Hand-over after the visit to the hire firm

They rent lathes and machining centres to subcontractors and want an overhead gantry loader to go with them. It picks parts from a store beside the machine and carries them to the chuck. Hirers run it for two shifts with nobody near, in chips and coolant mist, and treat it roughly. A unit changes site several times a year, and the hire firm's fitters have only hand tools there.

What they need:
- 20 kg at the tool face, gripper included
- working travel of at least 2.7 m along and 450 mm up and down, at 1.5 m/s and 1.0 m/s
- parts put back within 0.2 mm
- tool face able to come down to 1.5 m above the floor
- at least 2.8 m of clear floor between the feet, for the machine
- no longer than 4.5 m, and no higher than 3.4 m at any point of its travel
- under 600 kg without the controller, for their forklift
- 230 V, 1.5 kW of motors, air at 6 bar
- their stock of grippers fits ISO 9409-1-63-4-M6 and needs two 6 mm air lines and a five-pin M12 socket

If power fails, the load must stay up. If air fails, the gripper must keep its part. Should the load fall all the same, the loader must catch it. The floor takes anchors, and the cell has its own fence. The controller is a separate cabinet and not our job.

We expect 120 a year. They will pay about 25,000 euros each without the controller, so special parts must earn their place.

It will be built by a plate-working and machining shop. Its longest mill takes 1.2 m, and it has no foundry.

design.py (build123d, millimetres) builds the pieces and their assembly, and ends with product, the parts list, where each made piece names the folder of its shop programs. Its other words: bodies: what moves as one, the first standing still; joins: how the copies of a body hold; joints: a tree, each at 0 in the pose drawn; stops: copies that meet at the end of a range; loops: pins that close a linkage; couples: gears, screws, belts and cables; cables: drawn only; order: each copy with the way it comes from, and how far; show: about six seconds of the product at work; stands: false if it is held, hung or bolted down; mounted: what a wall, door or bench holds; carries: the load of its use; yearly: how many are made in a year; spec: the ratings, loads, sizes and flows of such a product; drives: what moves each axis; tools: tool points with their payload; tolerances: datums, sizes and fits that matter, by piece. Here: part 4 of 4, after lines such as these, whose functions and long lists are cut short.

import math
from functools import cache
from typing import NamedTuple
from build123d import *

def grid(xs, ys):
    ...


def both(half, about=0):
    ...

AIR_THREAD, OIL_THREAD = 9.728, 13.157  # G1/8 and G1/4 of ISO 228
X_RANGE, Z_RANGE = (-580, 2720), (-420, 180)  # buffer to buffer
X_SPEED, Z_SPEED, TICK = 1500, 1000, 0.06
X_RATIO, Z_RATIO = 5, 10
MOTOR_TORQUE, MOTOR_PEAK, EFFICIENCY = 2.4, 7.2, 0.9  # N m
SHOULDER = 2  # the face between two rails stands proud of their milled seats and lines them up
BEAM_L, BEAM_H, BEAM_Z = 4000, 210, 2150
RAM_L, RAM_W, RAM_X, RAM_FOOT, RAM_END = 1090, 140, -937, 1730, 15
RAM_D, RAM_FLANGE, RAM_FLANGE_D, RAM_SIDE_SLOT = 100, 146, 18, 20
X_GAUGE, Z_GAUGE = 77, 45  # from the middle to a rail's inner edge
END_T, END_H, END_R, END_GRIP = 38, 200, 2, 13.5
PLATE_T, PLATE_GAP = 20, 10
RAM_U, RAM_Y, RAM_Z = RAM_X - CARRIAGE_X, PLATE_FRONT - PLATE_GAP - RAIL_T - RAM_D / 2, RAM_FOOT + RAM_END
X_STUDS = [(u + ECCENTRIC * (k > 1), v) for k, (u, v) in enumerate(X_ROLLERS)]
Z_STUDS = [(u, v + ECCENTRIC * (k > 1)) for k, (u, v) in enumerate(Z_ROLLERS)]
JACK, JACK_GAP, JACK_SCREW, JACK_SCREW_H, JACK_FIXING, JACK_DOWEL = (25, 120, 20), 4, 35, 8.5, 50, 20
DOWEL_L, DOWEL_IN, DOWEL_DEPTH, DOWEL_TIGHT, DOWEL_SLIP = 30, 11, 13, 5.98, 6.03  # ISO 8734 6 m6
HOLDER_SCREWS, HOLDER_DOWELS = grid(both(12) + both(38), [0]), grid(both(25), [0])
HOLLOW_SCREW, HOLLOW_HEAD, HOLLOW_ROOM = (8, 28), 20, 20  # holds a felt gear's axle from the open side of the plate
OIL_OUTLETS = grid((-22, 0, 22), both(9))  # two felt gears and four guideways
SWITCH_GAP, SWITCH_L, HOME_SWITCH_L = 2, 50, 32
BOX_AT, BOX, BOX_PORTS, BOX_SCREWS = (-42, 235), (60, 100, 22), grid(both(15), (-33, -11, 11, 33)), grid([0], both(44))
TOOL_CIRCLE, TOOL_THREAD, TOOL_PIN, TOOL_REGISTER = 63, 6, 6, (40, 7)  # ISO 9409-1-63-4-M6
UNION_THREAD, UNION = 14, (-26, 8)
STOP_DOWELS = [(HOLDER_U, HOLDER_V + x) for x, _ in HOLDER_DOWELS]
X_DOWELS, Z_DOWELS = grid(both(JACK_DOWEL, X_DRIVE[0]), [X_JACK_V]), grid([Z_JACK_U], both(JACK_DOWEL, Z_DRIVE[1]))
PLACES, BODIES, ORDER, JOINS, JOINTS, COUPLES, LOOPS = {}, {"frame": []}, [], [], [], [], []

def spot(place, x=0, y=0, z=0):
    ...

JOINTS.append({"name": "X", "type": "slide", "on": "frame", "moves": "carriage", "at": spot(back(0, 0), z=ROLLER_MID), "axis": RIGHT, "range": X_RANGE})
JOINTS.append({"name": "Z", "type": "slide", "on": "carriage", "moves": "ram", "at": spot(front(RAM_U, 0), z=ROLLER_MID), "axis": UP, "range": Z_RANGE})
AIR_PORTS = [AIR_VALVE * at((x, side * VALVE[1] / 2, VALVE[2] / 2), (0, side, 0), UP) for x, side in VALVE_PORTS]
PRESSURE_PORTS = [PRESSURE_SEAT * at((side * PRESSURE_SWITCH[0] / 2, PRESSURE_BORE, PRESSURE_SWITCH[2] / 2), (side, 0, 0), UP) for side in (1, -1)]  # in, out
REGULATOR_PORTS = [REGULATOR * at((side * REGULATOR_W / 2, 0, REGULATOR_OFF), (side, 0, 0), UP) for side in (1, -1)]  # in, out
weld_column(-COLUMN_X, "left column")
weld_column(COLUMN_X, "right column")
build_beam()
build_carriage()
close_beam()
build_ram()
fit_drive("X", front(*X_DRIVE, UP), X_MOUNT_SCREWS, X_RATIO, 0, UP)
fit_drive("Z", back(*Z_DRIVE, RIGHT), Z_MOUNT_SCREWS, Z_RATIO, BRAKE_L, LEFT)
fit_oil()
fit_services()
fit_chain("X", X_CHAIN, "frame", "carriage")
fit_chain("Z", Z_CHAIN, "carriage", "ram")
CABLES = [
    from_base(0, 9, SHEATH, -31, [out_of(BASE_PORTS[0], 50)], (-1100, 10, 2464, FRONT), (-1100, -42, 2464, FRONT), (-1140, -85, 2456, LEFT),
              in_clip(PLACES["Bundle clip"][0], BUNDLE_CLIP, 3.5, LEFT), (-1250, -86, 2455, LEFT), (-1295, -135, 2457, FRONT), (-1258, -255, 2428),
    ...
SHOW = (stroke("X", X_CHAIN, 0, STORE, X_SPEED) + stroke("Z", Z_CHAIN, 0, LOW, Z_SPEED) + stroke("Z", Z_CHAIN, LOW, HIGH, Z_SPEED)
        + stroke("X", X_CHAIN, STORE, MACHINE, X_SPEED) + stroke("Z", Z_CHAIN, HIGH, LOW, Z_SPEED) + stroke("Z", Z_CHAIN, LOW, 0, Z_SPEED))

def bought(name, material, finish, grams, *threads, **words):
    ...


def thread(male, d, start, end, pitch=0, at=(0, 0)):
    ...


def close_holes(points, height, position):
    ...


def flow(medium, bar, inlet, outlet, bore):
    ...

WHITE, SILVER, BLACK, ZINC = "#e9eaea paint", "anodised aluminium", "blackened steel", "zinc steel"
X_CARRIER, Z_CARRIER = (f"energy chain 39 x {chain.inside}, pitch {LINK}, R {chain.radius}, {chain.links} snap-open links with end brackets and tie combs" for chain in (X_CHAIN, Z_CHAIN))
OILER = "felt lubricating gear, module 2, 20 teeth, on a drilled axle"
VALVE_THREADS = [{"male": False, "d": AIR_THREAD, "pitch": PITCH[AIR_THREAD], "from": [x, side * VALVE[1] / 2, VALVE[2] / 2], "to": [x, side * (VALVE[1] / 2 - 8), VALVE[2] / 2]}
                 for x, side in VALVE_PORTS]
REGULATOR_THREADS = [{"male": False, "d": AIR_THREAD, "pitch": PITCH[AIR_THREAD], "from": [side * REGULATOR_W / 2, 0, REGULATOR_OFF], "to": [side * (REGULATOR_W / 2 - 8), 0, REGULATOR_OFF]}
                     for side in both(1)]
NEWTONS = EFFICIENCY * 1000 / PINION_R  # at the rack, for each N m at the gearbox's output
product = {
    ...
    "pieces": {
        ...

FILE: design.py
        "X chain fixed end": bought(X_CARRIER, "PA6-GF30", "black plastic", 120),
        "X chain moving end": bought(X_CARRIER, "PA6-GF30", "black plastic", 120),
        "Z chain link": bought(Z_CARRIER, "PA6-GF30", "black plastic", 95),
        "Z chain fixed end": bought(Z_CARRIER, "PA6-GF30", "black plastic", 110),
        "Z chain moving end": bought(Z_CARRIER, "PA6-GF30", "black plastic", 110),
        "Felt gear": bought(OILER, "felt", "grey felt", 10),
        "Felt gear axle": bought(OILER, "steel", BLACK, 35, thread(False, HOLLOW_SCREW[0], 0, 10, 1)),
        "Hollow screw": bought("hollow screw for oil, M{} x 1, {} long, port M6".format(*HOLLOW_SCREW), "steel", BLACK, 30,
                               thread(True, HOLLOW_SCREW[0], -14, -HOLLOW_SCREW[1], 1), thread(False, 6, HOLLOW_HEAD, HOLLOW_HEAD - 7)),
        "Lubricator": bought("automatic lubricator, gas driven, 60 ml of oil, G1/4", "PA6", "#8e2633 plastic", 130, thread(True, OIL_THREAD, 0, -7)),
        "Oil distributor": bought("oil distributor, inlet G1/4, six metered outlets M6", "aluminium", "nickel", 180, thread(True, OIL_THREAD, 0, 7), *[thread(False, 6, -34, -27, at=p) for p in OIL_OUTLETS]),
        "Oil fitting": bought("push-in fitting, tube 4, M6", "brass", "nickel", 7, thread(True, 6, 0, -5)),
        "Oil elbow": bought("push-in swivel elbow, tube 4, M6", "brass", "black plastic", 9, thread(True, 6, 0, -5)),
        "Air fitting": bought("push-in pneumatic fitting G1/8, 6 mm tube, straight, 10 bar", "brass", "nickel", 14, thread(True, AIR_THREAD, 0, -6)),
        "Supply fitting": bought("push-in pneumatic fitting G1/8, 8 mm tube, straight, 10 bar", "brass", "nickel", 17, thread(True, AIR_THREAD, 0, -6)),
        "Filter regulator": bought("air filter regulator G1/8, 0.5 to 8.5 bar, with gauge and wall bracket", "aluminium", "grey paint", 260, *REGULATOR_THREADS),
        "Pressure switch": bought("in-line pressure switch, push-in ports for 8 mm tube, 10 bar, opens under 4.5 bar, PNP, 24 V", "PA6-GF30", "dark grey plastic", 30),

        "Check valve": bought("push-in non-return valve, 8 mm tube to G1/8, 10 bar", "brass", "nickel", 22, thread(True, AIR_THREAD, 0, -6)),
        "Tool union": bought("push-in bulkhead union, tube 6, M14 x 1, 10 bar", "brass", "nickel", 28, thread(True, UNION_THREAD, 0, -RAM_END, 1)),
        "Silencer": bought("flat sintered exhaust silencer G1/8", "brass", "brass", 6, thread(True, AIR_THREAD, 0, -6)),
        "Air valve": bought("pneumatic solenoid valve 5/2, G1/8, 24 V DC 3 W, spring return", "aluminium", "grey paint", 120, *VALVE_THREADS),
        "Proximity switch": bought("inductive proximity switch M12 x 1, 4 mm, PNP, normally closed, 24 V", "brass", "dark grey steel", 25, thread(True, 12, 2, SWITCH_L - 6, 1)),
        "Z home switch": bought("inductive proximity switch M12 x 1, short, 4 mm, PNP, 24 V", "brass", "dark grey steel", 18, thread(True, 12, 2, HOME_SWITCH_L - 6, 1)),
        "Sensor box": bought("sensor junction box, 8 ports M12 of two signals and a fixed trunk cable, 24 V 4 A, IP67", "PBT-GF30", "dark grey plastic", 170, *[thread(False, 12, BOX[2], BOX[2] - 10, 1, port) for port in BOX_PORTS]),
        "Sensor plug": bought("M12 moulded cable plug, A-coded, 30 V 2 A", "PA6", "black plastic", 12, thread(True, 12, 0, -8, 1)),
        "Twin sensor plug": bought("M12 moulded cable plug for two leads, A-coded, 30 V 2 A", "PA6", "black plastic", 14, thread(True, 12, 0, -8, 1)),
        "Tool socket": bought("M12 panel socket, A-coded, 5 pins, 60 V 4 A, front mounting M16 x 1.5, swivelling", "brass", "nickel", 25, thread(True, 16, 0, -RAM_END, 1.5)),
        "Power socket": bought("M23 power panel connector, keyed, 6 pins, 630 V 28 A", "zinc", "nickel", 110, thread(True, 25, 0, -12, 1.5)),
        "Signal socket": bought("M23 signal panel connector, keyed, 12 pins, 160 V 7 A", "zinc", "nickel", 100, thread(True, 25, 0, -12, 1.5)),
        "Control socket": bought("M23 signal panel connector, keyed, 17 pins, 160 V 7 A", "zinc", "nickel", 100, thread(True, 25, 0, -12, 1.5)),
        "Socket nut": bought("gland locknut M25 x 1.5", "brass", "nickel", 10, thread(False, 25, 0, 4, 1.5)),
        "Earth lug": bought("ring terminal M6, 6 mm2", "copper", "tin", 3),
        "Cable clip": bought("nylon P-clip 8 mm, 10 wide, M4, black", "PA6", "black plastic", 0.7),
        "Bundle clip": bought("nylon P-clip 16 mm, 10 wide, M4, black", "PA6", "black plastic", 1.3),
        "Grommet": bought("rubber grommet for a 22 mm hole in a 5 mm wall", "rubber NBR", "black rubber", 2),
    },
    "bodies": BODIES,
    "joins": JOINS,
    "joints": JOINTS,
    "loops": LOOPS,
    "couples": COUPLES,
    "stops": [{"joint": "X", "at": X_RANGE[0], "between": ["Carriage plate-1", "X buffer-1"]},
              {"joint": "X", "at": X_RANGE[1], "between": ["Carriage plate-1", "X buffer-3"]},
              {"joint": "Z", "at": Z_RANGE[0], "between": ["Z buffer-1", "Stop block-1"]},
              {"joint": "Z", "at": Z_RANGE[1], "between": ["Z buffer-2", "Stop block-2"]}],
    "drives": [{"joint": axis, "by": [f"{axis} motor stator-1", f"{axis} motor rotor-1"], "rated": round(MOTOR_TORQUE * ratio * NEWTONS),
                "peak": round(MOTOR_PEAK * ratio * NEWTONS), "speed": speed, "brake": axis == "Z"} for axis, ratio, speed in (("X", X_RATIO, X_SPEED), ("Z", Z_RATIO, Z_SPEED))],
    "tools": [{"on": "Tool plate-1", "at": [RAM_X, RAM_Y, RAM_FOOT], "payload_kg": 20}],
    # Supply rails, each behind its own breaker in the floor-standing controller (230 V, 3 kVA, left out), through the sockets on the right column:
    #   X drive, 3 x 230 V, 4.8 A, 14.4 A peak: power socket 1 (28 A), 4 x 1 mm2 with earth, X chain, X motor.
    #   Z drive, 3 x 230 V, 4.8 A, 14.4 A peak: power socket 2 (28 A), 4 x 1 mm2 with earth, X chain, Z motor.
    #   Brake relay, 24 V, 0.5 A: a pair of 0.5 mm2 in the Z motor's cable, Z brake.
    #   Encoder ports of both drives, 5 V, 0.2 A each: signal sockets 1 and 2, X chain, X and Z encoders.
    #   Control supply, 24 V, 2 A: control socket, 14 x 0.34 mm2, X chain, sensor box. Its ports serve inputs 1 to 3 (X left end, right end, home),
    #     inputs 4 to 6 (Z bottom end, top end, home), input 7 (pressure switch), output 1 (air valve, 0.13 A) and, by the Z chain, inputs 8 and 9 at the tool socket.
    #   Earth, 6 mm2, from the socket bracket: one lead through the X chain to the X chain bracket, one to the beam. The lugs lie on bare pads. Serrated screws
    #     without thread lock, in bare threads or toothed slot nuts, bond the column, the carriage plate, the hangers, the troughs and their brackets.
    #   Air, 6 bar: filter regulator, 8 mm hose, X chain, pressure switch, check valve, valve, two 6 mm hoses, Z chain, unions in the tool plate. The outlet that has
    #     pressure without current keeps the tool shut; if the supply fails, the check valve keeps that pressure and the pressure switch stops the axes.
    # The stop button on the controller opens a two-channel relay, which brakes both drives, drops the Z brake and then cuts their power.
    # Rails, racks and Z rollers run open, and the lane of the ram's stops leads past the Z guard to its gears: the loader works inside the fence of its cell.
    "cables": CABLES,
    "order": ORDER,
    "show": SHOW,
    "carries": [{"on": ["Tool plate-1"], "newtons": 200}],
    "stands": False,
    "mounted": ["Base plate-1", "Base plate-2"],  # each by four M16 anchors, which belong to the floor and are left undrawn
    "tolerances": {
        "Carriage plate": {"general": "ISO 2768-mK", "features": close_holes(X_STUDS + Z_STUDS, PLATE_T / 2, 0.1)
                           + close_holes(X_DOWELS + STOP_DOWELS, PLATE_T - DOWEL_DEPTH / 2, 0.06) + close_holes(Z_DOWELS, DOWEL_DEPTH / 2, 0.06)},
        "Jack block": {"general": "ISO 2768-mK", "features": close_holes(grid([0], both(JACK_DOWEL)), JACK[2] / 2, 0.05)},
        "Z buffer holder": {"general": "ISO 2768-mK", "features": close_holes(HOLDER_DOWELS, (DOWEL_L - DOWEL_IN) / 2, 0.05)},
        "Ram": {"general": "ISO 2768-mK", "datums": [[RAM_W / 2, RAM_D / 2, RAM_L / 2], [Z_GAUGE, (RAM_D + SHOULDER) / 2, RAM_L / 2]],
                "features": [{"at": [-RAM_W / 2, RAM_D / 2, RAM_L / 2], "place": 0.025}, {"at": [-Z_GAUGE, (RAM_D + SHOULDER) / 2, RAM_L / 2], "place": 0.025}]},
        "Tool plate": {"general": "ISO 2768-mK", "features": close_holes([(0, 0), (TOOL_CIRCLE / 2, 0)], RAM_END - TOOL_REGISTER[1] / 2, 0.05)},
        "together": [["Ram", "Tool plate"]]},  # a ram's own tool plate is the jig for its dowel holes
    "spec": {"grams": 470000,  # an estimate, without the controller
             "size": [BEAM_L + 2 * END_T, None, 2850], "volts": 230, "watts": 1500,
             "flows": [flow("air", 6, spot(REGULATOR_PORTS[1], z=-5), spot(PRESSURE_PORTS[0], z=-10), 5), flow("air", 6, spot(PRESSURE_PORTS[0], z=-10), spot(AIR_PORTS[2], z=-5), 5),
                       *[flow("air", 6, spot(port, z=-5), spot(union, z=UNION[1] - 2), 3.5) for port, union in zip(AIR_PORTS, PLACES["Tool union"])]]},
}
